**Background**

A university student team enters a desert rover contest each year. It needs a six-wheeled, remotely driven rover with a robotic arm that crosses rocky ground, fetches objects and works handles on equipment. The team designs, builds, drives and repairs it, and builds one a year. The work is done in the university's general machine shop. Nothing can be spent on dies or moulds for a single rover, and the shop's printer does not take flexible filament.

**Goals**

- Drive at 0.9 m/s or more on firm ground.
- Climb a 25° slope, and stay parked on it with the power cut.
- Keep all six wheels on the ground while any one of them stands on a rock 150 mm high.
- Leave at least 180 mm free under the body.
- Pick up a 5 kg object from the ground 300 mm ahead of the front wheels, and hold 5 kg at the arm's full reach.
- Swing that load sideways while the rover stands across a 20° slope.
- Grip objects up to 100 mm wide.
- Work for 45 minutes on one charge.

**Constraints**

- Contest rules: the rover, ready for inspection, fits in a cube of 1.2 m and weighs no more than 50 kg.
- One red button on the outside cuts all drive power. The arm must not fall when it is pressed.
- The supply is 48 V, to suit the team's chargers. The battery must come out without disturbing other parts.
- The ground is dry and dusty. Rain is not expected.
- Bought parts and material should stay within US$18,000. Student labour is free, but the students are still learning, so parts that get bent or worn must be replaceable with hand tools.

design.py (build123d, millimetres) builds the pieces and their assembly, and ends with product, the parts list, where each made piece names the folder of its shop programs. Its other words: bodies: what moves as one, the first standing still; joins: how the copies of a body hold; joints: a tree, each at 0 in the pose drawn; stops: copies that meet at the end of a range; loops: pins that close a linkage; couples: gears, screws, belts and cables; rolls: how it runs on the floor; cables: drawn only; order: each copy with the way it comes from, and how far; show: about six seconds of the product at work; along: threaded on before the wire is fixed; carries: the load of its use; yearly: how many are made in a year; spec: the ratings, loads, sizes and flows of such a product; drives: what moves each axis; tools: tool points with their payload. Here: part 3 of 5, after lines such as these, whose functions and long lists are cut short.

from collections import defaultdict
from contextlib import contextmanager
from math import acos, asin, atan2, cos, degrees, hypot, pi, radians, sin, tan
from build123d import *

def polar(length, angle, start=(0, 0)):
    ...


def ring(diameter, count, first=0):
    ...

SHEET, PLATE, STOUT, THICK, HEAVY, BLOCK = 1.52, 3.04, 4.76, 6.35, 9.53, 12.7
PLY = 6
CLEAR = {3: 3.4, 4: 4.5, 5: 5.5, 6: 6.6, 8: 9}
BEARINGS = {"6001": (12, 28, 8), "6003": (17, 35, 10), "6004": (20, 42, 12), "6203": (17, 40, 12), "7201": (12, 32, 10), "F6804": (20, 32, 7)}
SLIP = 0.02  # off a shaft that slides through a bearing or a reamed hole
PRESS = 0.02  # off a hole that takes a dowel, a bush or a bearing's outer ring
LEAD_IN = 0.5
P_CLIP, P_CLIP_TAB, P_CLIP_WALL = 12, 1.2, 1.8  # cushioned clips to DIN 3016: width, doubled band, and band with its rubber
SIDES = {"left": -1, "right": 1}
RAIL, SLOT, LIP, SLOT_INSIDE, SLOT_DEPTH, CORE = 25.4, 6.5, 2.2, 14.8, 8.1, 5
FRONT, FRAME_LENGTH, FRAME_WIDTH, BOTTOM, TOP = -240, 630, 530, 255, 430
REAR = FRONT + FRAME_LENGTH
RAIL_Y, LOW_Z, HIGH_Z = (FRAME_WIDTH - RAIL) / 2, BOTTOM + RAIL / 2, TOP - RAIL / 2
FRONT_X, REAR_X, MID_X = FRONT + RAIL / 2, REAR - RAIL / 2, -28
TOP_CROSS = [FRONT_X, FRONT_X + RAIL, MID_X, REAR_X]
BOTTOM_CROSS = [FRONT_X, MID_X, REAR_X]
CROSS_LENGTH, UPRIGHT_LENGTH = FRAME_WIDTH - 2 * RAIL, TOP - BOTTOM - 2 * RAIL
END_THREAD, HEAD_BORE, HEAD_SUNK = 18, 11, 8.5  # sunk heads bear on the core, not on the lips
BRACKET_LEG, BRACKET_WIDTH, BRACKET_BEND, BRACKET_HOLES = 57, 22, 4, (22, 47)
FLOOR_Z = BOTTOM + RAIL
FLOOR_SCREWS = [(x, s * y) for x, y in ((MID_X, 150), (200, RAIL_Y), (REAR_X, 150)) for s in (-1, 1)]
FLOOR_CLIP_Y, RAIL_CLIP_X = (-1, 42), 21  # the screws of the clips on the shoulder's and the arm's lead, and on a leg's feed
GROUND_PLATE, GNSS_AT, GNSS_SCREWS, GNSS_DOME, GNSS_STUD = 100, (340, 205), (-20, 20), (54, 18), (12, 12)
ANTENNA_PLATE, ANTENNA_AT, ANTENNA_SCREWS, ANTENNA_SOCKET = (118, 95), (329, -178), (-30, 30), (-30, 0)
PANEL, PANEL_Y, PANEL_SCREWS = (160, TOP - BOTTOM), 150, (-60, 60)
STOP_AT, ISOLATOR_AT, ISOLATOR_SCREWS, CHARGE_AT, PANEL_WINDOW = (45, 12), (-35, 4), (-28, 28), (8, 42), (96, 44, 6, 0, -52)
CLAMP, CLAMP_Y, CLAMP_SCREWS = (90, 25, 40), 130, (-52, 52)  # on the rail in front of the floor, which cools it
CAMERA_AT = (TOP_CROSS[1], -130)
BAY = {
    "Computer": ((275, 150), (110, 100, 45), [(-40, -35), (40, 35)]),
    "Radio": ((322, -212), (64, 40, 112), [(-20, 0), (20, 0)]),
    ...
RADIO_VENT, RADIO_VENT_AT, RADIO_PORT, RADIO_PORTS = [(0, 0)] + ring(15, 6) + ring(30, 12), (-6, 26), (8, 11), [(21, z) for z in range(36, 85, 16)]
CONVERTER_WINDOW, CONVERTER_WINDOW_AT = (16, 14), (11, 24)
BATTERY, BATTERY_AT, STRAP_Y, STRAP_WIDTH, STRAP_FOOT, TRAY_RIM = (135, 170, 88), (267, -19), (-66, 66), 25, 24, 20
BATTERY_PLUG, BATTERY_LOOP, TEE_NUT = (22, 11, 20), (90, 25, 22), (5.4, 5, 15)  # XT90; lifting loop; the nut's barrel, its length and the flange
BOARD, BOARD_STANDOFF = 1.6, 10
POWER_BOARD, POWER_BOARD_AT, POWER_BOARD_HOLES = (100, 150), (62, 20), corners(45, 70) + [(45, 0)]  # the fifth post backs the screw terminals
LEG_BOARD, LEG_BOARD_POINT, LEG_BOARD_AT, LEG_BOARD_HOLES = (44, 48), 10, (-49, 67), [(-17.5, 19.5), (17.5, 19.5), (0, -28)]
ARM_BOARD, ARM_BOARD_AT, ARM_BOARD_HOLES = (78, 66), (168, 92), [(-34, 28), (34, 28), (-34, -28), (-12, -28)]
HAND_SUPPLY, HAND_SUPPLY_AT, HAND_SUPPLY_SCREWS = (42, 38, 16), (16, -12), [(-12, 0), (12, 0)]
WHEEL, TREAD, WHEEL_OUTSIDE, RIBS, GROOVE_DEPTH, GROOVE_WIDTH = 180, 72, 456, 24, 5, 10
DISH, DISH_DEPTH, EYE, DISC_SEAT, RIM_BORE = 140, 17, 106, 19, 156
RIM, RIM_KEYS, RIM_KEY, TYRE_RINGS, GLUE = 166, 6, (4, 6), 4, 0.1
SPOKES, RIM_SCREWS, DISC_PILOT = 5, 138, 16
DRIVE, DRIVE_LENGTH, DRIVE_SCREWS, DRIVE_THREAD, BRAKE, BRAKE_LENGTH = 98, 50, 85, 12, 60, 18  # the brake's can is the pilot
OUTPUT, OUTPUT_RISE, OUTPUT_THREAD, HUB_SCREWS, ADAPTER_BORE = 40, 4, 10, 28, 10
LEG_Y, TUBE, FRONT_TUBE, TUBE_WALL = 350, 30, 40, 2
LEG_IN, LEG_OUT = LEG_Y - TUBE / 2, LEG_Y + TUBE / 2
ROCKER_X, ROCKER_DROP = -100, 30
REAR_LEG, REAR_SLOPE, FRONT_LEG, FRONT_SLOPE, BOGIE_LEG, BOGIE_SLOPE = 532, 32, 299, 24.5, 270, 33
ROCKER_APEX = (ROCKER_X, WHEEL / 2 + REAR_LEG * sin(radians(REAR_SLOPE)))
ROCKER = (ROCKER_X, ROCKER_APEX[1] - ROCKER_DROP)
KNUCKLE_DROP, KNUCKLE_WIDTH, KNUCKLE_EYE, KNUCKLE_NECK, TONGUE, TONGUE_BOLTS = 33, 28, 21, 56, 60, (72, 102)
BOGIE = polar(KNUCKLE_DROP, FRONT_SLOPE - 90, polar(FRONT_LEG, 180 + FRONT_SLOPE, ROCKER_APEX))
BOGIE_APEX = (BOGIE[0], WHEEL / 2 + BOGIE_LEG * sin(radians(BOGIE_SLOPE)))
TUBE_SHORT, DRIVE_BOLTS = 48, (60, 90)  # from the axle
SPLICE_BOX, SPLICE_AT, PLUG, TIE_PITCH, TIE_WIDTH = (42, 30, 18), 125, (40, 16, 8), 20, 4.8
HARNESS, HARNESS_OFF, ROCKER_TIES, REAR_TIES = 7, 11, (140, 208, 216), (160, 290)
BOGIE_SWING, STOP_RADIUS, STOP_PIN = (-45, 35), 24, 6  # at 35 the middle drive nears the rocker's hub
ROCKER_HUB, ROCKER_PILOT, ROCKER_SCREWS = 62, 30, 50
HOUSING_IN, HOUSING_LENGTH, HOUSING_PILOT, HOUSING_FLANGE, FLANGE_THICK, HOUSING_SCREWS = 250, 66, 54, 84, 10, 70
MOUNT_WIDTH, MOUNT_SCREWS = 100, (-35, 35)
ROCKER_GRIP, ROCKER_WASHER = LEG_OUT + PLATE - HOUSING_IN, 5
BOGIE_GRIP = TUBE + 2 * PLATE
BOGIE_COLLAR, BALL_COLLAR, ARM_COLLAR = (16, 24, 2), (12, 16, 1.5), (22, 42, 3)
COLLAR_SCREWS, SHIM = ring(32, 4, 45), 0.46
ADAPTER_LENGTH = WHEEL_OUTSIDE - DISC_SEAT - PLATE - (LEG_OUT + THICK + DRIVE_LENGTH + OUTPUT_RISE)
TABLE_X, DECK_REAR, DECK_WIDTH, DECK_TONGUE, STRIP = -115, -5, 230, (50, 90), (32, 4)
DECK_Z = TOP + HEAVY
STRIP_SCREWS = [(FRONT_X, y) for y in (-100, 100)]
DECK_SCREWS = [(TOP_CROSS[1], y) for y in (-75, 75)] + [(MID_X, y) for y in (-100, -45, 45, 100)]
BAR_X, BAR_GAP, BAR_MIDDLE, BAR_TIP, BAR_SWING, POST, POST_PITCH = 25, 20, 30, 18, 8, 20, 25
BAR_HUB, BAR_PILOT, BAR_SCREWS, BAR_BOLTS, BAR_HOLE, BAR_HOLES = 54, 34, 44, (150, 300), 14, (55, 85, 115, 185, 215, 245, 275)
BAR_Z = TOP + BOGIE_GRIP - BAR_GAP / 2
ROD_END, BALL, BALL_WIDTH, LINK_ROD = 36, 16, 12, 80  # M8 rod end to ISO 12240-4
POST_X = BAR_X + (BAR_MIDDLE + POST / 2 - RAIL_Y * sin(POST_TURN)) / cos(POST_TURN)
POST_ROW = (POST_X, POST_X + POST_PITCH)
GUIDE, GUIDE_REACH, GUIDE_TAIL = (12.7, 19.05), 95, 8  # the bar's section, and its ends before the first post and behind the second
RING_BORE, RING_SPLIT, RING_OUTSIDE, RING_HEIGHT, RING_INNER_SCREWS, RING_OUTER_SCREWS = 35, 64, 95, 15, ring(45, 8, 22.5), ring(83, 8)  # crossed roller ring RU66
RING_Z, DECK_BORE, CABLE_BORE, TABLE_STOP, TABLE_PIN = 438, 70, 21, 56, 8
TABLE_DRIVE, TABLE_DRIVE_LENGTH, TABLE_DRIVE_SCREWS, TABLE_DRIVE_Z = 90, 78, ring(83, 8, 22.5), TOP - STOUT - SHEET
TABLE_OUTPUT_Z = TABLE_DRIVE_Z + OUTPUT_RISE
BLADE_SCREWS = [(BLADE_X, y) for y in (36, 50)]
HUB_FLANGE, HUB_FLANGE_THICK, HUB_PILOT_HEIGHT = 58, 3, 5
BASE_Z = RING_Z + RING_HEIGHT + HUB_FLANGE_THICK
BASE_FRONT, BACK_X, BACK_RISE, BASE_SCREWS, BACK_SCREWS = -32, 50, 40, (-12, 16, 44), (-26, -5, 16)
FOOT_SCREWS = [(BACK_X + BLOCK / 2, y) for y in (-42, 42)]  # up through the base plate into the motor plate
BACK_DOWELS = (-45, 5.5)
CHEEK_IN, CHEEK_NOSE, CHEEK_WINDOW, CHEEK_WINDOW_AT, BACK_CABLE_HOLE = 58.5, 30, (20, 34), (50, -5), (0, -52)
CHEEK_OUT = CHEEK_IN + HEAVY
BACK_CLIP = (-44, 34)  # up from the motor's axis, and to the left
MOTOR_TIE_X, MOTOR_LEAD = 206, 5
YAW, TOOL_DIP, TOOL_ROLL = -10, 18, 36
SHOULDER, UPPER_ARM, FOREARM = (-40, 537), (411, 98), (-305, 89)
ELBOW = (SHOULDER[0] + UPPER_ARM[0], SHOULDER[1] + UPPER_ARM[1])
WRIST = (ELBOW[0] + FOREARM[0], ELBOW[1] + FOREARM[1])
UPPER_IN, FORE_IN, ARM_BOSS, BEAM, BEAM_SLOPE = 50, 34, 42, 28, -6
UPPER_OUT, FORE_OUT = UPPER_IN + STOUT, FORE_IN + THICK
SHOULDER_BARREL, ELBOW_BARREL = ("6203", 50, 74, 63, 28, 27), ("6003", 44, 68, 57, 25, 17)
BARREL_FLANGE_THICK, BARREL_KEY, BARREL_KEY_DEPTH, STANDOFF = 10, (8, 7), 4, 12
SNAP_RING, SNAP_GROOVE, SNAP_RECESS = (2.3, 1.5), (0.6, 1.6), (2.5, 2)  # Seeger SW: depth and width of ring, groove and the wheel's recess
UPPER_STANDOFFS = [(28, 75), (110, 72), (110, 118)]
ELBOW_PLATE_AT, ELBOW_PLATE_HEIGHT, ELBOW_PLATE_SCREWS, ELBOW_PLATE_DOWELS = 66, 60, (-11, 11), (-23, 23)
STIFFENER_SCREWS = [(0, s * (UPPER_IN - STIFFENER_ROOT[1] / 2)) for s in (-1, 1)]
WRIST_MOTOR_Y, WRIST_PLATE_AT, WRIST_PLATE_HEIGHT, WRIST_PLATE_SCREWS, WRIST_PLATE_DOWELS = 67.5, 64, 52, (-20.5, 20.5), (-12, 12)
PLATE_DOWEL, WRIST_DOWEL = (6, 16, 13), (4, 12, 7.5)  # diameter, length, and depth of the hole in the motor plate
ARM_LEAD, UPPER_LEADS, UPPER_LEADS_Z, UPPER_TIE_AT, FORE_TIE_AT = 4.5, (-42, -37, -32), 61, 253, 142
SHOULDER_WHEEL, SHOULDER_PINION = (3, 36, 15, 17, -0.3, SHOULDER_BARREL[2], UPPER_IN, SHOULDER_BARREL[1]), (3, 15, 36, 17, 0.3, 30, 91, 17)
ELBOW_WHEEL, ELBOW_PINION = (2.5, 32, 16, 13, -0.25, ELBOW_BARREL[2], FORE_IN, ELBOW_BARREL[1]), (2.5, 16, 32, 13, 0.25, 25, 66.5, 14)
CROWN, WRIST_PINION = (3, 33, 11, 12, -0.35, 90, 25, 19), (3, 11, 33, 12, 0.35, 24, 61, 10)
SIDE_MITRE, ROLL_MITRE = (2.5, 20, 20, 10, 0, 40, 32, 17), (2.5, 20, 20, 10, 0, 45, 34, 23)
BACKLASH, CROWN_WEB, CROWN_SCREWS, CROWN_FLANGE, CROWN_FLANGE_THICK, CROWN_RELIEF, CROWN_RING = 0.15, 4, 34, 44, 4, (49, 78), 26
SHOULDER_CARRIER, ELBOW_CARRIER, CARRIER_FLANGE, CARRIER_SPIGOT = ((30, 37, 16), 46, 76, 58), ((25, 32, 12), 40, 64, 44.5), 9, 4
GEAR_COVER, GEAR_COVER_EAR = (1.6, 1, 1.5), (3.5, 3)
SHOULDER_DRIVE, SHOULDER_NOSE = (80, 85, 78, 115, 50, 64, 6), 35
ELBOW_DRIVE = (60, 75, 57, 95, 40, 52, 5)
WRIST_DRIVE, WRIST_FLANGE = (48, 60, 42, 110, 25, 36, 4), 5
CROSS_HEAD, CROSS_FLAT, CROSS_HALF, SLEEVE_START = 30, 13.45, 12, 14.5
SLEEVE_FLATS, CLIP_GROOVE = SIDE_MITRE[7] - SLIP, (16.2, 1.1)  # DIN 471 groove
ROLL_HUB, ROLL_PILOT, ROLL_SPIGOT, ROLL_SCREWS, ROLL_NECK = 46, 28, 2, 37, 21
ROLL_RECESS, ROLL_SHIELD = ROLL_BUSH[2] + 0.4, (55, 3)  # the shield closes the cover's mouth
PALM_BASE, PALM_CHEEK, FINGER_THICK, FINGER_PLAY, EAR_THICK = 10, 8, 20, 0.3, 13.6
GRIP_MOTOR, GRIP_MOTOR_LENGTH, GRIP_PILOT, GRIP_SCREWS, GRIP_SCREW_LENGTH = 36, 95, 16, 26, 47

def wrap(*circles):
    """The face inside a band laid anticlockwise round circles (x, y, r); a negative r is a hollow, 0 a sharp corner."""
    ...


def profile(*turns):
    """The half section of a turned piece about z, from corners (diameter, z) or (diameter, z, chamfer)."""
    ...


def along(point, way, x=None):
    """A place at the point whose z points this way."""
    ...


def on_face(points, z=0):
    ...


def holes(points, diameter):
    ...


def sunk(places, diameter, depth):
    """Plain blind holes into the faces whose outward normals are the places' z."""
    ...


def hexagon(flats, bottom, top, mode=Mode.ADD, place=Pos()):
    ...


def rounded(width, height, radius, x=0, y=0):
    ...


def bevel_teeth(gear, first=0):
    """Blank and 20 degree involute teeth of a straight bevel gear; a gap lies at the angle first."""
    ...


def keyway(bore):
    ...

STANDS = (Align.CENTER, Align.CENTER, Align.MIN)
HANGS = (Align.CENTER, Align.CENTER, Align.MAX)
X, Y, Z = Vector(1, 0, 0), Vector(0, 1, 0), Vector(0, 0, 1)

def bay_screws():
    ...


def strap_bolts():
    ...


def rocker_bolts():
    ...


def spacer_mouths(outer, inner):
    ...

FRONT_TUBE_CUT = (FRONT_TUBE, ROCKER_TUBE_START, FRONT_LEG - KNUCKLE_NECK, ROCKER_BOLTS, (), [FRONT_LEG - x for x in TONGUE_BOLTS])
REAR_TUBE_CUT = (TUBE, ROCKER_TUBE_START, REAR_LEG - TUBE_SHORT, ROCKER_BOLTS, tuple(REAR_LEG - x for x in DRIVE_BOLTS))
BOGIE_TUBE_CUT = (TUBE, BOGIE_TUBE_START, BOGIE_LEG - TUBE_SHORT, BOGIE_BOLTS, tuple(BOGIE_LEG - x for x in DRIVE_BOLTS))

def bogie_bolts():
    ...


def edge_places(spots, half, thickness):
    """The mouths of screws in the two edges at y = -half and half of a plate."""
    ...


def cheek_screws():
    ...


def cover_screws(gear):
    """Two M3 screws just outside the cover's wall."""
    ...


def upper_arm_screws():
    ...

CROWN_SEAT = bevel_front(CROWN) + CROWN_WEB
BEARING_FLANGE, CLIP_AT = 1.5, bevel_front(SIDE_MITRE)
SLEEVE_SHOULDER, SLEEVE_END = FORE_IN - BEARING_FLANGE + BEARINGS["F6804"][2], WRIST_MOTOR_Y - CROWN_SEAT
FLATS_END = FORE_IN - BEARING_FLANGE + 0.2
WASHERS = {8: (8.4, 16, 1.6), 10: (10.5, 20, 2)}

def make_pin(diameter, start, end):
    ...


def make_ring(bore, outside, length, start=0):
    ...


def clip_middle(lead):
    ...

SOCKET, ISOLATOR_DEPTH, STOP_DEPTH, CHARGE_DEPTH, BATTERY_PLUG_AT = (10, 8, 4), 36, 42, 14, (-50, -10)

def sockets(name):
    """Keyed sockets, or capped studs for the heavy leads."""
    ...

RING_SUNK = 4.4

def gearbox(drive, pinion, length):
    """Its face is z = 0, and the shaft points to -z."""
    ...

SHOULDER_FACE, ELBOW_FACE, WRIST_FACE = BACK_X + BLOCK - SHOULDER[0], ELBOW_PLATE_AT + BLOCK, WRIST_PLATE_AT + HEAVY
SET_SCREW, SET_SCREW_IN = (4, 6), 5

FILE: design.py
def make_shoulder_output_housing():
    return gearbox(SHOULDER_DRIVE, SHOULDER_PINION, SHOULDER_NOSE)


def make_shoulder_gear_ring():
    return make_pin(SHOULDER_DRIVE[0] - 2, SHOULDER_NOSE, SHOULDER_DRIVE[1])


def make_wrist_motor_flange():
    """Joins the motor to its gearbox."""
    outside, length = WRIST_DRIVE[:2]
    return make_ring(20, outside, WRIST_FLANGE, length - WRIST_FLANGE)


def pinion(gear):
    with BuildPart() as part:
        bevel_teeth(gear, 180 / gear[1])
        keyway(gear[7])
        sunk([along((0, gear[5] / 2, gear[6] - SET_SCREW_IN), Y)], SET_SCREW[0], gear[5] / 2)
    return part.part


def bevel_wheel(gear, sizes):
    back, bore = gear[6:]
    with BuildPart() as part:
        bevel_teeth(gear)
        keyway(bore)
        sunk([Pos(0, 0, back)], bore + 2 * SNAP_RECESS[0], SNAP_RECESS[1])
        sunk(on_face(ring(sizes[3], 6, 30), back), 5, 12)
    return part.part


def make_crown_gear():
    with BuildPart() as part:
        bevel_teeth(CROWN)
        add(make_ring(*CROWN_RELIEF, CROWN[6] - CROWN_SEAT, CROWN_SEAT), mode=Mode.SUBTRACT)
        sunk([Pos(0, 0, CROWN[6])], CROWN_FLANGE + 0.05, CROWN[6] - CROWN_SEAT)
        holes(ring(CROWN_SCREWS, 6), CLEAR[4])
    return part.part


def make_side_mitre_gear():
    back, flats = SIDE_MITRE[6:]
    with BuildPart() as part:
        bevel_teeth(SIDE_MITRE)
        add(make_ring(flats, 23.5, FORE_IN - BEARING_FLANGE - back + 1, back - 1))
        hexagon(flats + 0.01, 0, FORE_IN, Mode.SUBTRACT)
    return part.part


def make_roll_mitre_gear():
    back, spigot = ROLL_MITRE[6], ROLL_PILOT - 0.04
    with BuildPart() as part:
        bevel_teeth(ROLL_MITRE)
        revolve(profile((ROLL_RECESS, back - 1), (spigot, back - 1), (spigot, back + ROLL_SPIGOT - 0.2, 0.3), (ROLL_RECESS, back + ROLL_SPIGOT - 0.2)), Axis.Z)
        sunk(on_face(ring(ROLL_SCREWS, 4, 45), back), 4, 8)
    return part.part


def make_gripper_motor():
    """Its face is z = 0, and the screw points to +z."""
    with BuildPart() as part:
        revolve(profile((0, -GRIP_MOTOR_LENGTH), (GRIP_MOTOR - 2, -GRIP_MOTOR_LENGTH, 2), (GRIP_MOTOR - 2, -42), (GRIP_MOTOR, -42), (GRIP_MOTOR, 0, 0.5), (GRIP_PILOT, 0),
                        (GRIP_PILOT, 3, LEAD_IN), (10.1, 3), (10.1, -15), (0, -15)), Axis.Z)
        sunk(on_face(ring(GRIP_SCREWS, 2)), 3, 8)
        sockets("Gripper motor")
    return part.part


def make_gripper_screw():
    with BuildPart() as part:
        revolve(profile((0, -14.9), (10, -14.9), (10, PALM_BASE), (8, PALM_BASE), (8, GRIP_SCREW_LENGTH, 0.8), (0, GRIP_SCREW_LENGTH)), Axis.Z)
    return part.part


# ---------------------------------------------------------------- bought electrics
def from_below(spots, size):
    sunk([along((x, y, 0), -Z) for x, y in spots], size, 8)


def case(name):
    with BuildPart() as part:
        extrude(rounded(*BAY[name][1][:2], 4), BAY[name][1][2])
        chamfer(part.edges().group_by(Axis.Z)[-1], 2)
        from_below(BAY[name][2], 4)
        sockets(name)
    return part.part


def left_face(name, spots):
    """Places on the side of a case that looks out of the rover's left; spots are along it and up."""
    return [along((x, -BAY[name][1][1] / 2, z), -Y, X) for x, z in spots]


def make_radio():
    """With a round vent and a row of ports."""
    with BuildPart() as part:
        add(case("Radio"))
        sunk(left_face("Radio", [(RADIO_VENT_AT[0] + x, RADIO_VENT_AT[1] + z) for x, z in RADIO_VENT]), 5.5, 4)
        with Locations(*left_face("Radio", RADIO_PORTS)):
            Box(*RADIO_PORT, 6, align=HANGS, mode=Mode.SUBTRACT)
    return part.part


def make_converter():
    with BuildPart() as part:
        add(case("Converter"))
        with Locations(*left_face("Converter", [CONVERTER_WINDOW_AT])):
            Box(*CONVERTER_WINDOW, 3, align=HANGS, mode=Mode.SUBTRACT)
    return part.part


def make_computer():
    length, width, height = BAY["Computer"][1]
    with BuildPart() as part:
        add(case("Computer"))
        with Locations(*((x, 0, height) for x in range(-40, 41, 10))):  # cooling fins
            Box(6, width, 12, align=HANGS, mode=Mode.SUBTRACT)
    return part.part


def make_contactor():
    width, length, height = BAY["Contactor"][1]
    with BuildPart() as part:
        extrude(rounded(width, length, 12), 10)
        Cylinder(width / 2 - 1, height, align=STANDS)
        sockets("Contactor")
        from_below(BAY["Contactor"][2], 4)
    return part.part


def make_battery():
    """With a webbing loop to lift it by, a socket for its plug and one for the charge lead."""
    length, width, rise = BATTERY_LOOP
    with BuildPart() as part:
        Box(*BATTERY, align=STANDS)
        fillet(part.edges(), 3)
        for inside, mode in ((0, Mode.ADD), (2, Mode.SUBTRACT)):
            arch = wrap((inside - length / 2, 0, 0), (length / 2 - inside, 0, 0), (length / 2 - 22, rise - 12, 12 - inside), (22 - length / 2, rise - 12, 12 - inside))
            extrude(Pos(0, 0, BATTERY[2]) * (Plane.YZ * arch), width / 2, both=True, mode=mode)
        with Locations((*BATTERY_PLUG_AT, BATTERY[2])):
            Box(BATTERY_PLUG[1] - PRESS, BATTERY_PLUG[0], 8, align=HANGS, mode=Mode.SUBTRACT)
        sockets("Battery")
    return part.part


def make_battery_plug():
    with BuildPart() as part:
        Box(BATTERY_PLUG[1], BATTERY_PLUG[0], BATTERY_PLUG[2], align=STANDS)
    return part.part


def make_bus_clamp():
    with BuildPart() as part:
        extrude(rounded(2 * CLAMP_SCREWS[1] + 12, CLAMP[1], 3), 3)
        Box(*CLAMP, align=STANDS)
        with Locations(*((x, 0, CLAMP[2]) for x in range(-36, 37, 9))):  # cooling fins
            Box(5, CLAMP[1], 12, align=HANGS, mode=Mode.SUBTRACT)
        holes([(x, 0) for x in CLAMP_SCREWS], CLEAR[5])
        sockets("Bus clamp")
    return part.part


def make_charge_socket():
    with BuildPart() as part:
        revolve(profile((0, -CHARGE_DEPTH), (13, -CHARGE_DEPTH), (13, -9), (16, -9), (16, 0), (19, 0), (19, 2), (16, 2), (16, 8), (13, 8), (13, 1), (0, 1)), Axis.Z)
        sockets("Charge socket")
    return part.part


def make_hand_supply():
    with BuildPart() as part:
        extrude(rounded(*HAND_SUPPLY[:2], 3), HAND_SUPPLY[2])
        with Locations(*((x, 0, HAND_SUPPLY[2]) for x in range(-15, 16, 6))):
            Box(3, HAND_SUPPLY[1], 3, align=HANGS, mode=Mode.SUBTRACT)
        from_below(HAND_SUPPLY_SCREWS, 3)
        sockets("Hand supply")
    return part.part


def make_plug():
    with BuildPart() as part:
        Box(*PLUG, align=STANDS)
        with Locations((0, 0, PLUG[2])):
            Box(1, PLUG[1], 1, align=HANGS, mode=Mode.SUBTRACT)
    return part.part


def make_stop_button():
    with BuildPart() as part:
        revolve(profile((0, -STOP_DEPTH), (20, -STOP_DEPTH), (20, -14), (22, -14), (22, 0), (29, 0), (29, 6), (18, 6), (18, 12), (40, 12), (40, 24, 6), (0, 24)), Axis.Z)
        sockets("Stop button")
    return part.part


def make_isolator():
    with BuildPart() as part:
        extrude(wrap((0, 0, 24), (ISOLATOR_SCREWS[1], 0, 7), (0, 0, 24), (ISOLATOR_SCREWS[0], 0, 7)), 4)
        Cylinder(19, ISOLATOR_DEPTH, align=HANGS)
        sockets("Isolator")
        Cylinder(12, 14, align=STANDS)
        Box(8, 40, 26, align=STANDS)
        holes([(x, 0) for x in ISOLATOR_SCREWS], CLEAR[4])
    return part.part


def make_antenna_socket():
    with BuildPart() as part:
        hexagon(8, -3, 0)
        revolve(profile((0, -14), (4, -14), (4, 0), (6.35, 0), (6.35, PLY + 8), (0, PLY + 8)), Axis.Z)
    return part.part


def make_antenna():
    with BuildPart() as part:
        revolve(profile((6.35, 0), (14, 0), (14, 16, 3), (0, 16), (0, 7), (6.35, 7)), Axis.Z)
    return part.part


def make_gnss_antenna():
    """Its lead leaves through the threaded stud."""
    (dome, height), (stud, length) = GNSS_DOME, GNSS_STUD
    with BuildPart() as part:
        revolve(profile((0, -length), (stud, -length, LEAD_IN), (stud, 0), (dome, 0), (dome - 4, height), (0, height)), Axis.Z)
        fillet(part.edges().group_by(Axis.Z)[-1], 8)
    return part.part


def make_camera():
    """Hangs by its tab, which lies on z = 0; it looks along -y."""
    with BuildPart() as part:
        extrude(rounded(50, 24, 3, 17), 3)
        extrude(rounded(32, 24, 3, 26), 32)
        with Locations(along((26, -12, 18), -Y)):
            Cylinder(8, 12, align=STANDS)
        holes([(0, 0)], CLEAR[5])
        sockets("Camera")
    return part.part

# ---------------------------------------------------------------- putting it together
places, bodies, joins, plans, clips = defaultdict(list), defaultdict(list), [], [[]], {}
joints, loops, couples, stops, drives, rolling = [], [], [], [], [], []


def pointing(place):
    return place.z_axis.direction


def heading(angle):
    """A direction in a side view."""
    return Vector(cos(radians(angle)), 0, sin(radians(angle)))


def sideways(side, spot, y, turn=0):
    """A place at a spot of the side view, y out from the middle, whose z points outward."""
    return along((spot[0], side * y, spot[1]), Y * side, heading(turn))


def flat(side, spot, y, thickness, turn=0):
    """The place of a plate that is drawn in the side view and lies from y outward."""
    return along((spot[0], side * (y + thickness / 2) + thickness / 2, spot[1]), -Y, heading(turn))


def plus(origin, spots):
    return [(origin[0] + x, origin[1] + y) for x, y in spots]


def over(place, spots, z=0):
    return [place * Pos(x, y, z) for x, y in spots]


def under(place, spots, z=0):
    return [place * Pos(x, y, z) * Rot(180, 0, 0) for x, y in spots]


def copy(piece, body, place):
    places[piece].append(place)
    bodies[body].append(f"{piece}-{len(places[piece])}")
    return bodies[body][-1]


def steer(*moves):
    """Gives the last step a way in round a corner, as moves from its place outward."""
    plans[-1][-1] = {"put": plans[-1][-1]["put"], "path": [list(move) for move in moves]}


def step(names, way=None, travel=60):
    plans[-1].append({"put": names} if way is None else {"put": names, "from": list(way), "travel": travel})
    return names


def put(piece, body, place, way=None, travel=60):
    return step([copy(piece, body, place)], way, travel)[0]


def insert(piece, body, spots, travel=30):
    """Copies that come in along their own z, one step for each direction."""
    names, ways = [copy(piece, body, spot) for spot in spots], defaultdict(list)
    for name, spot in zip(names, spots):
        ways[tuple(round(v, 6) for v in pointing(spot))].append(name)
    for way, some in ways.items():
        step(some, way, travel)
    return names


@contextmanager
def group(name, way, travel):
    """What is built aside and then goes in as one."""
    plans.append([])
    yield
    steps = plans.pop()
    plans[-1].append({"group": name, "steps": steps})
    step(["@" + name], way, travel)


def join(names, other, how="press"):
    joins.extend([name, other, how] for name in names)


def screws(size, length, body, spots, kind="Button"):
    """Those that go into tapped metal are set with medium-strength threadlocker."""
    return insert(f"{kind} screw M{size}x{length}", body, spots, length + 3)


def locknuts(size, body, spots):
    return insert(f"Locknut M{size}", body, spots, 3 * size + 5)


def bolts(size, length, body, spots, grip, kind="Button"):
    screws(size, length, body, spots, kind)
    locknuts(size, body, [spot * Pos(0, 0, -grip) * Rot(180, 0, 0) for spot in spots])


def washer_and_nut(size, body, spot):
    for piece, rise in (("Washer", 0), ("Locknut", WASHERS[size][2])):
        insert(f"{piece} M{size}", body, [spot * Pos(0, 0, rise)], 40)


def bearing(code, mouth, housing, outer, inner):
    """Pressed into the housing until it is flush with the mouth."""
    place = mouth * Pos(0, 0, -BEARINGS[code][2])
    rings = step([copy(f"Bearing {code} outer ring", outer, place), copy(f"Bearing {code} inner ring", inner, place)], pointing(mouth), 30)
    join(rings[:1], housing)


def bearing_pair(code, spacer, low, span, housing, outer, inner):
    """Two bearings and the spacer between their inner rings, from low along its z."""
    bearing(code, low * Rot(180, 0, 0), housing, outer, inner)
    insert(spacer, inner, [low * Pos(0, 0, BEARINGS[code][2])], span + 10)
    bearing(code, low * Pos(0, 0, span), housing, outer, inner)


def tie_on(piece, body, spots, held):
    plans[-1].append({"put": [copy(piece, body, spot) for spot in spots], "in_place": "tied"})
    for name in plans[-1][-1]["put"]:
        join(held, name, "tie")


def clip_on(name, lead, body, place):
    """A clip for a lead of that size; returns the place of its screw's head."""
    insert(f"Clip {lead}", body, [place])
    x, z = clip_middle(lead)
    clips[name] = place * Pos(x, 0, z)
    return place * Pos(0, 0, P_CLIP_TAB)


def hinge(name, on, moves, at, axis, swing=None, **more):
    joints.append({"name": name, "type": "hinge", "on": on, "moves": moves, "at": list(at), "axis": list(axis), **({"range": list(swing)} if swing else {}), **more})


# The frame
BRACKETS = [along((x + d * RAIL / 2, s * RAIL_Y, z), Z * up, X * d) for x, d in ((FRONT_X, 1), (REAR_X, -1)) for s in (-1, 1) for z, up in ((FLOOR_Z, 1), (TOP - RAIL, -1))]
BRACKETS += [along((x, s * CROSS_LENGTH / 2, z), Z * up, Y * -s) for x, z, up in ((FRONT_X, FLOOR_Z, 1), (FRONT_X, TOP - RAIL, -1), (REAR_X, FLOOR_Z, 1)) for s in (-1, 1)]
FLOOR_SLOTS = [along((x, y, FLOOR_Z), Z, X if abs(y) == RAIL_Y else Y) for x, y in FLOOR_SCREWS]
DECK_SLOTS = [along((x, y, TOP), Z, Y) for x, y in DECK_SCREWS]
STRIP_SLOTS = [along((x, y, TOP), Z, Y) for x, y in STRIP_SCREWS]
ANTENNA_SLOTS = [along((REAR_X, ANTENNA_AT[1] + y, TOP), Z, Y) for y in ANTENNA_SCREWS]
GNSS_SLOTS = [along((REAR_X, GNSS_AT[1] + y, TOP), Z, Y) for y in GNSS_SCREWS]
FLOOR_CLIP_SLOTS = [along((MID_X, y, FLOOR_Z), Z, Y * way) for y, way in zip(FLOOR_CLIP_Y, (1, -1))]
RAIL_CLIP_SLOTS = [sideways(s, (RAIL_CLIP_X, LOW_Z), FRAME_WIDTH / 2, 180) for s in SIDES.values()]
PANEL_SLOTS = [along((REAR, PANEL_Y + y, z), X, Y) for y in PANEL_SCREWS for z in (LOW_Z, HIGH_Z)]
MOUNT_SLOTS = {s: [sideways(s, (ROCKER_X + x, z), FRAME_WIDTH / 2) for x in MOUNT_SCREWS for z in (LOW_Z, HIGH_Z)] for s in (-1, 1)}
CAMERA_SLOT = along((*CAMERA_AT, TOP - RAIL), -Z, Y)
CLAMP_PLACE = along((MID_X - RAIL / 2, CLAMP_Y, LOW_Z), -X, -Y)
CLAMP_SLOTS = over(CLAMP_PLACE, [(x, 0) for x in CLAMP_SCREWS])
BRACKET_MIDDLE = sum(BRACKET_HOLES) / 2
RAIL_NUTS = [("Double T-nut", place * Pos(BRACKET_MIDDLE, 0, 0)) for place in BRACKETS] + [
    ("T-nut", slot) for slot in FLOOR_SLOTS + DECK_SLOTS + STRIP_SLOTS + ANTENNA_SLOTS + PANEL_SLOTS + CLAMP_SLOTS + MOUNT_SLOTS[-1] + MOUNT_SLOTS[1] + [CAMERA_SLOT]
    + GNSS_SLOTS + FLOOR_CLIP_SLOTS + RAIL_CLIP_SLOTS]


def slot_screws(length, slots, grip):
    screws(5, length, "frame", [slot * Pos(0, 0, grip) for slot in slots])


def build_ladder(side_rail, crossings, z):
    """Two side rails and their cross rails; each slot gets its nuts while its end is open."""
    def load(way, travel):
        step([copy(nut, "frame", slot) for nut, slot in RAIL_NUTS if abs(slot.position.Z - z) < RAIL and abs(slot.x_axis.direction.dot(way)) > 0.5], way, travel)

    put(side_rail, "frame", Pos(FRONT, -RAIL_Y, z) * Rot(90, 0, 0))
    step([copy("Cross rail", "frame", Pos(x, -CROSS_LENGTH / 2, z) * Rot(0, 0, 90)) for x in crossings[:1] + crossings[2:]], Y, 30)
    put("Cross rail", "frame", Pos(crossings[1], -CROSS_LENGTH / 2, z) * Rot(0, 0, 90), Z, 40)
    load(Y, FRAME_WIDTH)
    put(side_rail, "frame", Pos(FRONT, RAIL_Y, z) * Rot(-90, 0, 0), Y, 30)
    load(X, FRAME_LENGTH + 30)
    screws(6, 30, "frame", [sideways(s, (x, z), FRAME_WIDTH / 2 - HEAD_SUNK) for s in (-1, 1) for x in crossings])


def build_board(piece, body, place, spots, grip, length):
    """A board on standoffs that are screwed on from behind; place lies on the face that carries them."""
    insert("Board standoff", body, over(place, spots))
    screws(3, length, body, under(place, spots, -grip))
    insert(piece, body, [place * Pos(0, 0, BOARD_STANDOFF)])
    screws(3, 5, body, over(place, spots, BOARD_STANDOFF + BOARD))


FLOOR = Pos(0, 0, FLOOR_Z + PLY)
TRAY = FLOOR * Pos(*BATTERY_AT)
PANEL_PLACE = along((REAR, PANEL_Y, (TOP + BOTTOM) / 2), X, Y)
ANTENNA, GNSS = Pos(*ANTENNA_AT, TOP), Pos(*GNSS_AT, TOP)


def build_frame():
    """The brackets go on the two ladders while these lie open, so that a straight driver reaches every screw. Returns the two posts that stop the bar."""
    low, high = ([place for place in BRACKETS if pointing(place).Z * up > 0] for up in (1, -1))

    def fit_brackets(some):
        insert("Corner bracket", "frame", some)
        screws(5, 10, "frame", [place * Pos(a, 0, PLATE) for place in some for a in BRACKET_HOLES])

    def screw_to_uprights(some):
        for place in some:
            across = place.y_axis.direction
            screws(5, 10, "frame", [place * along((PLATE, 0, a), X) for a in BRACKET_HOLES])
            steer(place.x_axis.direction * 13, across * (40 if across.dot(place.position) > 0 else -40))

    build_ladder("Bottom rail", BOTTOM_CROSS, LOW_Z)
    fit_brackets(low)
    with group("floor", Z, 70):
        floor = put("Floor", "frame", Pos(0, 0, FLOOR_Z))
        join(step([copy("Tee nut", "frame", spot) for spot in over(TRAY, strap_bolts(), -PLY)], -Z, 10), floor)
        step([copy(name, "frame", FLOOR * Pos(*at)) for name, (at, size, spots) in BAY.items()], Z, 30)
        screws(4, 12, "frame", under(FLOOR, bay_screws(), -PLY))
        build_board("Power board", "frame", FLOOR * Pos(*POWER_BOARD_AT), POWER_BOARD_HOLES, PLY, 10)
    slot_screws(12, FLOOR_SLOTS, PLY)
    screws(5, 12, "frame", [clip_on(name, lead, "frame", slot * Pos(0, 0, PLY)) for name, lead, slot in zip(("shoulder", "arm"), (MOTOR_LEAD, HARNESS), FLOOR_CLIP_SLOTS)])
    screws(5, 8, "frame", [clip_on(f"{side} rail", HARNESS, "frame", slot) for side, slot in zip(SIDES, RAIL_CLIP_SLOTS)])
    insert("Bus clamp", "frame", [CLAMP_PLACE])
    slot_screws(10, CLAMP_SLOTS, 3)
    step([copy("Upright", "frame", Pos(x, s * RAIL_Y, FLOOR_Z) * Rot(0, -90, 0)) for x in (FRONT_X, REAR_X) for s in (-1, 1)], Z, 70)
    for some in (low, high):
        step([copy("Double T-nut", "frame", place * along((0, 0, BRACKET_MIDDLE), X, Z)) for place in some], Z, UPRIGHT_LENGTH)
        if some is low:
            screw_to_uprights(low)
    with group("top frame", Z, 70):
        build_ladder("Top rail", TOP_CROSS, HIGH_Z)
        fit_brackets(high)
        posts = insert("Stop post", "frame", [Pos(x, s * RAIL_Y, TOP) for x in POST_ROW for s in (-1, 1)])
        screws(6, 20, "frame", [along((x, s * RAIL_Y, TOP - RAIL + HEAD_SUNK), -Z) for x in POST_ROW for s in (-1, 1)])
        insert("Camera", "frame", [CAMERA_SLOT])
        slot_screws(10, [CAMERA_SLOT], 3)
    screw_to_uprights(high)
    with group("switch panel", X, 80):
        put("Switch panel", "frame", PANEL_PLACE)
        for piece, spot in (("Stop button", STOP_AT), ("Charge socket", CHARGE_AT)):
            insert(piece, "frame", over(PANEL_PLACE, [spot], PLATE), 60)
            insert(f"{piece} nut", "frame", under(PANEL_PLACE, [spot]), 60)
        insert("Isolator", "frame", over(PANEL_PLACE, [ISOLATOR_AT], PLATE), 60)
        bolts(4, 16, "frame", over(PANEL_PLACE, plus(ISOLATOR_AT, [(x, 0) for x in ISOLATOR_SCREWS]), PLATE + 4), PLATE + 4)
    slot_screws(10, PANEL_SLOTS, PLATE)
    with group("antenna plate", Z, 40):
        put("Antenna plate", "frame", ANTENNA)
        put("Antenna socket", "frame", ANTENNA * Pos(*ANTENNA_SOCKET), -Z, 30)
        insert("Antenna nut", "frame", over(ANTENNA, [ANTENNA_SOCKET], PLY))
        insert("Antenna", "frame", over(ANTENNA, [ANTENNA_SOCKET], PLY + 2))
    slot_screws(12, ANTENNA_SLOTS, PLY)
    with group("ground plate", Z, 40):
        put("Ground plate", "frame", GNSS)
        insert("GNSS antenna", "frame", [GNSS * Pos(0, 0, SHEET)])
        insert("GNSS antenna nut", "frame", under(GNSS, [(0, 0)]))
    slot_screws(8, GNSS_SLOTS, SHEET)
    insert("Battery tray", "frame", [TRAY], 170)
    battery = put("Battery", "frame", TRAY * Pos(0, 0, SHEET), Z, 170)
    insert("Battery strap", "frame", over(TRAY, [(0, y) for y in STRAP_Y], SHEET), 170)
    screws(4, 12, "frame", over(TRAY, strap_bolts(), 2 * SHEET))
    join(insert("Battery plug", "frame", over(TRAY, [BATTERY_PLUG_AT], SHEET + BATTERY[2] - 8)), battery)
    return posts[:2]


# Legs: name, apex, direction from it, length, and the body that carries the drive
LEGS = [("front", BOGIE_APEX, 180 + BOGIE_SLOPE, BOGIE_LEG, "bogie"), ("middle", BOGIE_APEX, -BOGIE_SLOPE, BOGIE_LEG, "bogie"), ("rear", ROCKER_APEX, -REAR_SLOPE, REAR_LEG, "rocker")]
GREEN_TYRES = ["left rear", "right front"]


def on_leg(s, apex, angle, distance):
    """The middle of a leg's tube: z along it, y up, x outward."""
    x, z = polar(distance, angle, apex)
    up = heading(angle + 90) if cos(radians(angle)) > 0 else heading(angle - 90)
    return along((x, s * LEG_Y, z), (Y * s).cross(up), Y * s)


def build_tube(name, piece, body, s, apex, angle, cut):
    """A tube goes in with a spacer pressed into it at each bolt."""
    with group(name, Y * s, 50):
        place = sideways(s, apex, LEG_Y, angle)
        tube = put(piece, body, place)
        join(insert("Leg spacer", body, [place * mouth * Pos(0, 0, TUBE_WALL - TUBE) for mouth in spacer_mouths(*cut[3:5])]), tube)
    return tube


def build_wheel(side, s, tube, leg, apex, angle, length, carrier):
    body, wheel, axle = f"{side} {carrier}", f"{side} {leg} wheel", polar(length, angle, apex)
    back, face = sideways(s, axle, LEG_OUT + THICK, angle + 180), sideways(s, axle, LEG_OUT + THICK + DRIVE_LENGTH + OUTPUT_RISE, 90)
    seat = face * Pos(0, 0, ADAPTER_LENGTH + PLATE)
    with group(f"{side} {leg} drive", Y * s, 60):
        put("Drive bracket", body, back * Pos(0, 0, -THICK))
        unit = step([copy("Wheel drive", body, back), copy("Wheel drive output", wheel, face)], Y * s, 30)
        screws(4, 16, body, under(back, ring(DRIVE_SCREWS, 4, 45), -THICK))
    bolts(5, 45, body, over(back, [(x, 0) for x in DRIVE_BOLTS]), THICK + TUBE)
    middle = on_leg(s, apex, angle, length - SPLICE_AT)
    splice = middle * along((TUBE / 2, 0, 0), X, Z)
    insert("Splice block", body, [splice])
    held = [put("Green splice box" if leg == "rear" else "Grey splice box", body, splice, Y * s, 30),
            *insert("Drive plug", body, [middle * along((0, TUBE / 2, 0), Y, Z)])]
    tie_on("Plug tie", body, [middle * Pos(0, 0, z) for z in (-TIE_PITCH / 2, TIE_PITCH / 2)], held + [tube])
    insert("Hub adapter", wheel, [face])
    with group(wheel, Y * s, 90):
        colour = "Green" if f"{side} {leg}" in GREEN_TYRES else "Black"
        rim = put(f"{colour} rim", wheel, seat)
        tyre = [put(f"{colour} tyre", wheel, seat * Pos(0, 0, DISC_SEAT - (k + 1) * TREAD / TYRE_RINGS), Y * -s, TREAD + 5) for k in range(TYRE_RINGS)]
        join(tyre, rim, "glue")
        put("Wheel disc", wheel, seat * Pos(0, 0, -PLATE), Y * -s, 70)
        insert("Tapping screw", wheel, under(seat, ring(RIM_SCREWS, SPOKES), -PLATE), 16)
    screws(4, 20, wheel, over(seat, ring(HUB_SCREWS, 6)))
    hinge(wheel, body, wheel, face.position, -Y)
    # Without power the motor's spring brake closes: 1 N m x 9 at each wheel, of which a slope of 30 degrees takes up to 8 at the rear ones
    drives.append({"joint": wheel, "by": unit, "rated": 10, "peak": 25, "speed": 660, "brake": True})
    rolling.append([wheel, *tyre])


def build_side(side, s):
    rocker, bogie, out = f"{side} rocker", f"{side} bogie", Y * s
    housing = sideways(s, ROCKER, HOUSING_IN)
    with group(f"{side} mount", out, 40):
        shell = put("Rocker housing", "frame", housing)
        bearing_pair("6004", "Rocker spacer", housing, HOUSING_LENGTH, shell, "frame", rocker)
        put("Rocker mount", "frame", flat(s, ROCKER, FRAME_WIDTH / 2, THICK), -out, 40)
        screws(5, 16, "frame", under(sideways(s, ROCKER, FRAME_WIDTH / 2), ring(HOUSING_SCREWS, 6)))
    slot_screws(12, MOUNT_SLOTS[s], THICK)
    with group(rocker, out, 60):
        put("Inner rocker plate", rocker, flat(s, ROCKER, LEG_IN - PLATE, PLATE))
        build_board("Leg board", rocker, sideways(s, plus(ROCKER, [LEG_BOARD_AT])[0], LEG_IN, 90 + 90 * s), LEG_BOARD_HOLES, PLATE, 8)
        insert("Rocker hub", rocker, [sideways(s, ROCKER, LEG_IN)], 40)
        front = build_tube(f"{side} front tube", "Front tube", rocker, s, ROCKER_APEX, 180 + FRONT_SLOPE, FRONT_TUBE_CUT)
        rear = build_tube(f"{side} rear tube", "Rear tube", rocker, s, ROCKER_APEX, -REAR_SLOPE, REAR_TUBE_CUT)
        put("Outer rocker plate", rocker, flat(s, ROCKER, LEG_OUT, PLATE), out, 30)
        heads = [sideways(s, spot, LEG_OUT + PLATE) for spot in plus(ROCKER, ring(ROCKER_SCREWS, 6) + rocker_bolts())]
        screws(5, 45, rocker, heads)
        nuts = [head * Pos(0, 0, -BOGIE_GRIP) * Rot(180, 0, 0) for head in heads]
        nuts[-2] = clip_on(rocker, HARNESS, rocker, nuts[-2])  # the front tube's first bolt holds the feed
        locknuts(5, rocker, nuts)
        with group(f"{side} knuckle", -heading(FRONT_SLOPE), TONGUE + 20):
            knuckle = put("Knuckle", rocker, along((BOGIE[0], s * LEG_Y, BOGIE[1]), -Y, heading(FRONT_SLOPE)))
            bearing_pair("7201", "Bogie spacer", sideways(s, BOGIE, LEG_Y - KNUCKLE_WIDTH / 2), KNUCKLE_WIDTH, knuckle, rocker, bogie)
        screws(5, 12, rocker, [on_leg(s, ROCKER_APEX, 180 + FRONT_SLOPE, a) * along((0, up * FRONT_TUBE / 2, 0), Y * up) for a in FRONT_TUBE_CUT[5] for up in (1, -1)])
    put("Rocker shaft", rocker, sideways(s, ROCKER, LEG_OUT + PLATE) * Rot(180, 0, 0), out, 160)
    insert("Rocker washer", rocker, [housing * Rot(180, 0, 0)], 40)
    insert("Locknut M12", rocker, [housing * Rot(180, 0, 0) * Pos(0, 0, ROCKER_WASHER)], 40)
    heads = [sideways(s, spot, LEG_OUT + PLATE) for spot in plus(BOGIE, bogie_bolts())]
    with group(bogie, -Z, 100):
        plate = put("Bogie plate", bogie, flat(s, BOGIE, LEG_IN - PLATE, PLATE))
        tubes = [build_tube(f"{side} {leg} bogie tube", "Bogie tube", bogie, s, apex, angle, BOGIE_TUBE_CUT) for leg, apex, angle, *rest in LEGS[:2]]
        put("Bogie plate", bogie, flat(s, BOGIE, LEG_OUT, PLATE), out, 30)
        screws(5, 45, bogie, heads)
    faces = [sideways(s, BOGIE, LEG_OUT + PLATE), sideways(s, BOGIE, LEG_IN - PLATE) * Rot(180, 0, 0)]
    insert("Bogie ring", bogie, faces, 10)
    put("Pivot shaft", bogie, faces[0] * Pos(0, 0, BOGIE_COLLAR[2]) * Rot(180, 0, 0), out, 70)
    locknuts(5, bogie, [head * Pos(0, 0, -BOGIE_GRIP) * Rot(180, 0, 0) for head in heads])  # only now that the shaft has lined the plates up
    washer_and_nut(10, bogie, faces[1] * Pos(0, 0, BOGIE_COLLAR[2]))
    pin = insert("Dowel 6x36", rocker, [sideways(s, polar(STOP_RADIUS, 90, BOGIE), LEG_Y - 18)], 50)
    join(pin, knuckle)
    hinge(rocker, "frame", rocker, housing.position, -Y, (-25, 25), holds_by="load")
    hinge(bogie, rocker, bogie, (BOGIE[0], s * LEG_Y, BOGIE[1]), -Y, BOGIE_SWING, holds_by="load")
    stops.extend({"joint": bogie, "at": end, "between": [plate, pin[0]]} for end in BOGIE_SWING)
    for tube, leg in zip(tubes + [rear], LEGS):
        build_wheel(side, s, tube, *leg)
    for piece, angle, spots, flip, tube in (("Rocker tie", 180 + FRONT_SLOPE, ROCKER_TIES, 180, front), ("Leg tie", -REAR_SLOPE, REAR_TIES, 0, rear)):
        tie_on(piece, rocker, [on_leg(s, ROCKER_APEX, angle, a) * Rot(flip if k else 0, 0, 0) for k, a in enumerate(spots)], [tube])


TABLE = Pos(TABLE_X, 0, 0) * Rot(0, 0, YAW)
ARM_X, ARM_Y = TABLE.x_axis.direction, TABLE.y_axis.direction


BAR_PLACE = Pos(BAR_X, 0, BAR_Z - BAR_GAP / 2)


def build_bar():
    """Returns its lower plate."""
    low, spots = BAR_PLACE, [(0, s * y) for y in BAR_BOLTS for s in (-1, 1)]
    insert("Bar foot", "frame", [Pos(BAR_X, 0, DECK_Z)])
    with group("bar", Z, 40):
        hub = put("Bar hub", "bar", low * Pos(0, 0, -PLATE))
        bearing_pair("6001", "Bar ring", low, BAR_GAP, hub, "bar", "frame")
        plate = put("Bar plate", "bar", low * Pos(0, 0, -PLATE), -Z, 20)
        insert("Bar spacer", "bar", over(low, spots))
        insert("Bar plate", "bar", [low * Pos(0, 0, BAR_GAP)])
        screws(4, 12, "bar", over(low, ring(BAR_SCREWS, 4, 45), BAR_GAP + PLATE) + under(low, ring(BAR_SCREWS, 4, 45), -PLATE))
        bolts(5, 35, "bar", over(low, spots, BAR_GAP + PLATE), BAR_GAP + 2 * PLATE)
    put("Bar shaft", "frame", low * Pos(0, 0, BAR_GAP) * Rot(180, 0, 0), Z, 70)
    washer_and_nut(10, "frame", Pos(BAR_X, 0, TOP) * Rot(180, 0, 0))
    return plate


def build_deck():
    middle = Pos(TABLE_X, 0, 0)
    with group("deck", Z, 110):
        deck = put("Deck plate", "frame", middle * Pos(0, 0, TOP))
        join(insert("Dowel 8x22", "frame", [middle * Pos(-TABLE_STOP, 0, RING_Z + RING_HEIGHT - 22)]), deck)
        step([copy("Turntable outer ring", "frame", middle * Pos(0, 0, RING_Z)), copy("Turntable inner ring", "turntable", TABLE * Pos(0, 0, RING_Z))], Z, 30)
        screws(4, 20, "frame", over(middle, RING_OUTER_SCREWS, RING_Z + RING_HEIGHT - RING_SUNK), "Cap")
        hub = put("Turntable hub", "turntable", TABLE * Pos(0, 0, RING_Z + RING_HEIGHT), Z, 50)
        put("Turntable spacer", "turntable", TABLE * Pos(0, 0, TABLE_OUTPUT_Z), -Z, 30)
        put("Torque pad", "frame", middle * Pos(0, 0, TOP - STOUT), -Z, 30)
        with group("turntable drive", -Z, 30):
            face = middle * Pos(0, 0, TABLE_DRIVE_Z)
            unit = step([copy("Turntable drive", "frame", face), copy("Turntable output", "turntable", TABLE * Pos(0, 0, TABLE_OUTPUT_Z))])
            insert("Torque plate", "frame", [face])
            screws(4, 10, "frame", over(face, TABLE_DRIVE_SCREWS, SHEET))
        screws(6, 16, "frame", under(face, BLADE_SCREWS), "Cap")  # tightened only once the output is screwed to the ring, so that they strain nothing
        plate = build_bar()
    slot_screws(16, DECK_SLOTS, HEAVY)
    join(insert("Hub bush", "turntable", [TABLE * Pos(0, 0, BASE_Z + HUB_PILOT_HEIGHT)], 50), hub)
    step([copy("Bar guide", "frame", Pos(POST_X, s * RAIL_Y, BAR_Z)) for s in (-1, 1)], X, 70)
    screws(6, 30, "frame", [Pos(x, s * RAIL_Y, BAR_Z + GUIDE[1] / 2) for x in POST_ROW for s in (-1, 1)])
    insert("Deck strip", "frame", [Pos(FRONT, 0, DECK_Z)])
    slot_screws(20, STRIP_SLOTS, HEAVY + STRIP[1])
    hinge("turntable", "frame", "turntable", (TABLE_X, 0, RING_Z), Z, (-150 - YAW, 150 - YAW))
    drives.append({"joint": "turntable", "by": unit, "rated": 52, "peak": 107, "speed": 30, "brake": True})
    return plate


def build_differential(plate, posts):
    hinge("differential", "frame", "bar", BAR_PLACE.position, Z, (-BAR_SWING, BAR_SWING), holds_by="load")
    stops.extend({"joint": "differential", "at": end, "between": [plate, post]} for end, post in zip((BAR_SWING, -BAR_SWING), posts))
    for side, s in SIDES.items():
        link, rocker = f"{side} link", f"{side} rocker"
        lever, tip = sideways(s, (ROCKER_X, BAR_Z), LEG_Y), along((BAR_X, s * LEG_Y, BAR_Z), Z, -X)
        with group(link, -X, 190):
            put("Link rod", link, along(((ROCKER_X + BAR_X + LINK_ROD) / 2, s * LEG_Y, BAR_Z), X))
            for end, body, way in ((lever, rocker, -X), (tip, "bar", X)):
                put("Jam nut", link, end * along((ROD_END, 0, 0), X), way, 30)
                step([copy("Rod end", link, end), copy("Rod end ball", body, end)], way, 30)
        for end, body, piece, gap, length in ((lever, rocker, "Lever ball spacer", TUBE, 50), (tip, "bar", "Bar ball spacer", BAR_GAP, 40)):
            face = gap / 2 + PLATE
            insert(piece, body, over(end, [(0, 0)], face) + under(end, [(0, 0)], -face), 20)
            bolts(8, length, body, [end * Pos(0, 0, face + BALL_COLLAR[2])], 2 * (face + BALL_COLLAR[2]))
        joints.append({"name": link, "type": "ball", "on": "bar", "moves": link, "at": list(tip.position), "axis": list(X), "range": [-12, 12]})
        loops.append({"type": "ball", "between": [link, rocker], "at": list(lever.position), "axis": list(X)})


def build_gearmotor(joint, parts, drive, gear, apex, face, body, length, turn=0, support=None):
    """Screws a gearmotor, and its pinion's support, to the plate and keys the pinion on; apex's z points from the gears to the motor."""
    shaft = apex * Rot(0, 0, turn)
    rotor, way, at, kind = f"{joint} pinion", pointing(apex), apex * Pos(0, 0, face), joint.split()[-1].capitalize()
    unit = step([copy(f"{kind} {part}", body, at) for part in parts] + [copy(f"{kind} motor", body, at * Pos(0, 0, drive[1])), copy(f"{kind} drive shaft", rotor, shaft)], way, 80)
    if support:
        with group(f"{joint} carrier", -way, 70):
            shell = put(f"{kind} carrier", body, apex)
            join([put(f"{kind} needle bearing", body, apex * Pos(0, 0, support[3]), -way, 20)], shell)
    screws(drive[6], length, body, under(at, ring(drive[5], 4, 45), -(BLOCK + CARRIER_FLANGE if support else HEAVY)), "Cap")
    wheel = put(f"{kind} pinion", rotor, shaft, -way, 70 if support else 50)
    insert("Set screw", rotor, [shaft * along((0, (gear[7] - SLIP) / 2 + SET_SCREW[1], gear[6] - SET_SCREW_IN), Y)], 35 if support else 15)
    if support:
        put(f"{kind} cover", body, apex, -way, 70)
        screws(3, 8, body, under(apex, cover_screws(gear), face - BLOCK - CARRIER_FLANGE - GEAR_COVER_EAR[1]))
    hinge(rotor, body, rotor, apex.position, way)
    return [unit[0], unit[-1]], wheel


def build_barrel(joint, sizes, spot, inside, outside, body, carrier):
    """The barrel with its bearings, and the bevel wheel on its far end."""
    middle = TABLE * along((spot[0], 0, spot[1]), Y, Z)
    shell = put(f"{joint} barrel", body, middle)
    bearing_pair(sizes[0], f"{joint} spacer", middle * Pos(0, 0, -outside), 2 * outside, shell, body, carrier)
    insert(f"{joint} key", body, [middle * along((sizes[1] / 2 - BARREL_KEY_DEPTH, 0, sizes[5]), X, Z)], 15)
    wheel = insert(f"{joint} wheel", body, [middle], 60)
    join(insert(f"{joint} snap ring", body, [middle * Pos(0, 0, inside - SNAP_RECESS[1])]), shell, "snap")
    return wheel[0]


def build_shaft(joint, spot, outside, body, length):
    """outside is the face of the fork's plates, length that of the screws which hold the rings to them."""
    put(f"{joint} shaft", body, TABLE * along((spot[0], 0.3 - outside - SHIM, spot[1]), Y), ARM_Y, 2 * outside + 10)
    ends = [TABLE * sideways(s, spot, outside + SHIM) for s in (-1, 1)]
    insert("Ring shim", body, [end * Pos(0, 0, -SHIM) for end in ends])
    insert(f"{joint} ring", body, ends)
    screws(8, 16, body, [end * Pos(0, 0, ARM_COLLAR[2]) for end in ends])
    screws(4, length, body, [head for end in ends for head in over(end, COLLAR_SCREWS, ARM_COLLAR[2])])


def stand_clip(name, body, place, length):
    """A clip on a spacer, for the arm's feed."""
    insert("Bar spacer", body, [place])
    screws(5, length, body, [clip_on(name, HARNESS, body, place * Pos(0, 0, BAR_GAP))])


def plate_screws(size, length, body, spots, y, sides=(-1, 1)):
    screws(size, length, body, [TABLE * sideways(s, spot, y) for s in sides for spot in spots])


def dowels(sizes, body, mouths, plate):
    """Pressed into a motor plate's edges, up to 1 short of the holes' floors."""
    diameter, length, depth = sizes
    join(insert(f"Dowel {diameter}x{length}", body, [mouth * Pos(0, 0, 1 - depth) for mouth in mouths], 20), plate)


ARM_BOARD_PLACE = TABLE * sideways(-1, plus(SHOULDER, [ARM_BOARD_AT])[0], UPPER_OUT)

def build_shoulder():
    with group("base", Z, 40):
        base = put("Base plate", "turntable", TABLE * Pos(0, 0, BASE_Z))
        join([put("Dowel 8x22", "turntable", TABLE * Pos(TABLE_STOP, 0, BASE_Z - 11), -Z, 30)], base)
        back = TABLE * along((BACK_X, 0, SHOULDER[1]), X, Z)
        plate = put("Shoulder motor plate", "turntable", back, Z, 30)
        screws(5, 25, "turntable", under(TABLE, FOOT_SCREWS, BASE_Z), "Cap")
        join(insert("Back bush", "turntable", under(back, [BACK_CABLE_HOLE[::-1]])), plate)
        dowels(PLATE_DOWEL, "turntable", [back * mouth for mouth in edge_places(BACK_DOWELS, CHEEK_IN, BLOCK)], plate)
    # Class 12.9 at 4.5 N m: they clamp base plate, hub, inner ring and spacer onto the drive's output, and pass 150 N m by friction
    screws(4, 50, "turntable", over(TABLE, RING_INNER_SCREWS, BASE_Z + BLOCK), "Cap")
    unit, small = build_gearmotor("shoulder", ["output housing", "gear ring"], SHOULDER_DRIVE, SHOULDER_PINION, TABLE * along((SHOULDER[0], 0, SHOULDER[1]), X, Y), SHOULDER_FACE, "turntable", 35, support=SHOULDER_CARRIER)
    for s in (-1, 1):
        put("Cheek", "turntable", TABLE * flat(s, SHOULDER, CHEEK_IN, HEAVY), ARM_Y * s, 20)
    plate_screws(5, 20, "turntable", plus(SHOULDER, cheek_screws()), CHEEK_OUT)
    stand_clip("turntable", "turntable", back * Pos(*BACK_CLIP, BLOCK) * Rot(0, 0, 180), 30)
    tie_on("Motor tie", "turntable", [TABLE * along((MOTOR_TIE_X, 0, SHOULDER[1]), X, -Z)], ["Shoulder motor-1"])
    with group("upper arm", -ARM_X, 520):
        large = build_barrel("Shoulder", SHOULDER_BARREL, SHOULDER, UPPER_IN, UPPER_OUT, "upper arm", "turntable")
        with group("near upper plate", -ARM_Y, 30):
            near = TABLE * flat(-1, SHOULDER, UPPER_IN, STOUT)
            side = put("Upper arm plate", "upper arm", near)
            insert("Grommet", "upper arm", [near])
            insert("Board standoff", "upper arm", over(ARM_BOARD_PLACE, ARM_BOARD_HOLES))
            screws(3, 8, "upper arm", under(ARM_BOARD_PLACE, ARM_BOARD_HOLES, -STOUT))
        insert("Upper standoff", "upper arm", [TABLE * along((x, -UPPER_IN, z), Y) for x, z in plus(SHOULDER, UPPER_STANDOFFS)])
        with group("elbow drive", ARM_Y, 120):
            front = TABLE * along((ELBOW[0] - ELBOW_PLATE_AT, 0, ELBOW[1]), -X, Z)
            plate = put("Elbow motor plate", "upper arm", front)
            dowels(PLATE_DOWEL, "upper arm", [front * mouth for mouth in edge_places(ELBOW_PLATE_DOWELS, UPPER_IN, BLOCK)], plate)
            elbow = build_gearmotor("elbow", ["gearbox"], ELBOW_DRIVE, ELBOW_PINION, TABLE * along((ELBOW[0], 0, ELBOW[1]), -X, Y), ELBOW_FACE, "upper arm", 35, support=ELBOW_CARRIER)
            step([copy("Fork stiffener", "upper arm", TABLE * sideways(s, ELBOW, UPPER_IN, 180)) for s in (-1, 1)], ARM_X, 60)
            screws(6, 25, "upper arm", over(front, STIFFENER_SCREWS, BLOCK), "Cap")
        put("Upper arm plate", "upper arm", TABLE * flat(1, SHOULDER, UPPER_IN, STOUT), ARM_Y, 30)
        spots, clipped = plus(SHOULDER, upper_arm_screws()), plus(SHOULDER, UPPER_STANDOFFS)[1]
        plate_screws(5, 16, "upper arm", spots, UPPER_OUT, [1])
        plate_screws(5, 16, "upper arm", [spot for spot in spots if spot != clipped], UPPER_OUT, [-1])
    build_shaft("Shoulder", SHOULDER, CHEEK_OUT, "turntable", 12)
    stand_clip("upper arm", "upper arm", TABLE * sideways(-1, clipped, UPPER_OUT, -45), 35)
    top = ARM_BOARD_PLACE * Pos(0, 0, BOARD_STANDOFF)
    with group("arm board", -ARM_Y, 30):
        put("Arm board", "upper arm", top)
        insert("Hand supply", "upper arm", over(top, [HAND_SUPPLY_AT], BOARD))
        screws(3, 8, "upper arm", under(top, plus(HAND_SUPPLY_AT, HAND_SUPPLY_SCREWS)))
    screws(3, 5, "upper arm", over(top, ARM_BOARD_HOLES, BOARD))
    tie_on("Upper arm tie", "upper arm", [TABLE * along((SHOULDER[0] + UPPER_TIE_AT, 0, SHOULDER[1]), X, Y)], [side])
    hinge("shoulder", "turntable", "upper arm", (TABLE * Pos(SHOULDER[0], 0, SHOULDER[1])).position, -ARM_Y, (0, 160))
    couples.append({"follows": "shoulder pinion", "drive": "shoulder", "ratio": SHOULDER_WHEEL[1] / SHOULDER_WHEEL[2], "between": [small, large]})
    drives.append({"joint": "shoulder", "by": unit, "rated": 135, "peak": 220, "speed": 20, "brake": True})
    return elbow


TOOL = heading(180 + TOOL_DIP)
CROSS = TABLE * along((WRIST[0], 0, WRIST[1]), TOOL, heading(90 + TOOL_DIP))
HAND = TABLE * along((WRIST[0], 0, WRIST[1]), heading(90 + TOOL_DIP) * cos(radians(TOOL_ROLL)) - Y * sin(radians(TOOL_ROLL)), TOOL)
ROLL = HAND * along((0, 0, 0), X, Y)
SIDE_TURN = 180 / SIDE_MITRE[1]


def build_wrist_side(side, s):
    """A forearm plate with its bearing, sleeve and two gears. The sleeve's hexagon makes the crown gear turn by pitch and roll together."""
    body, inner, out = f"{side} crown", f"{side} mitre", ARM_Y * s
    middle = TABLE * sideways(s, WRIST, 0, SIDE_TURN)
    corner = middle * along((SLEEVE_FLATS / 2 / cos(pi / 6), 0, (CLIP_AT + FLATS_END) / 2), X, Z)
    with group(f"{side} forearm plate", out, 70):
        plate = put("Forearm plate", "forearm", TABLE * flat(s, ELBOW, FORE_IN, THICK))
        bearing("F6804", middle * Pos(0, 0, FORE_IN - BEARING_FLANGE) * Rot(180, 0, 0), plate, "forearm", body)
        with group(f"{side} sleeve", out, 50):
            sleeve = put("Wrist sleeve", body, middle)
            join(insert("Wrist bush", body, over(middle, [(0, 0)], SLEEVE_END)), sleeve)
        mitre = put("Side mitre gear", inner, middle, -out, 40)
        join([put("Circlip", body, middle * Pos(0, 0, CLIP_AT), -out, 20)], sleeve, "snap")
        join(insert("Wrist bush", body, under(middle, [(0, 0)], SLEEVE_START)), sleeve)  # its flange is wider than the mitre gear's bore
        crown = put("Crown gear", body, middle * Pos(0, 0, WRIST_MOTOR_Y) * Rot(180, 0, 0), out, 30)
        insert("Crown ring", body, [middle * Pos(0, 0, SLEEVE_END + CROWN_WEB)])
        screws(4, 10, body, over(middle, ring(CROWN_SCREWS, 6), SLEEVE_END + CROWN_WEB + SHEET))
    hinge(body, "forearm", body, CROSS.position, ARM_Y)
    hinge(inner, "wrist", inner, CROSS.position, ARM_Y)
    loops.append({"type": "slot", "between": [inner, body], "at": list(corner.position), "axis": list(ARM_Y), "along": list(pointing(corner))})
    return plate, crown, mitre
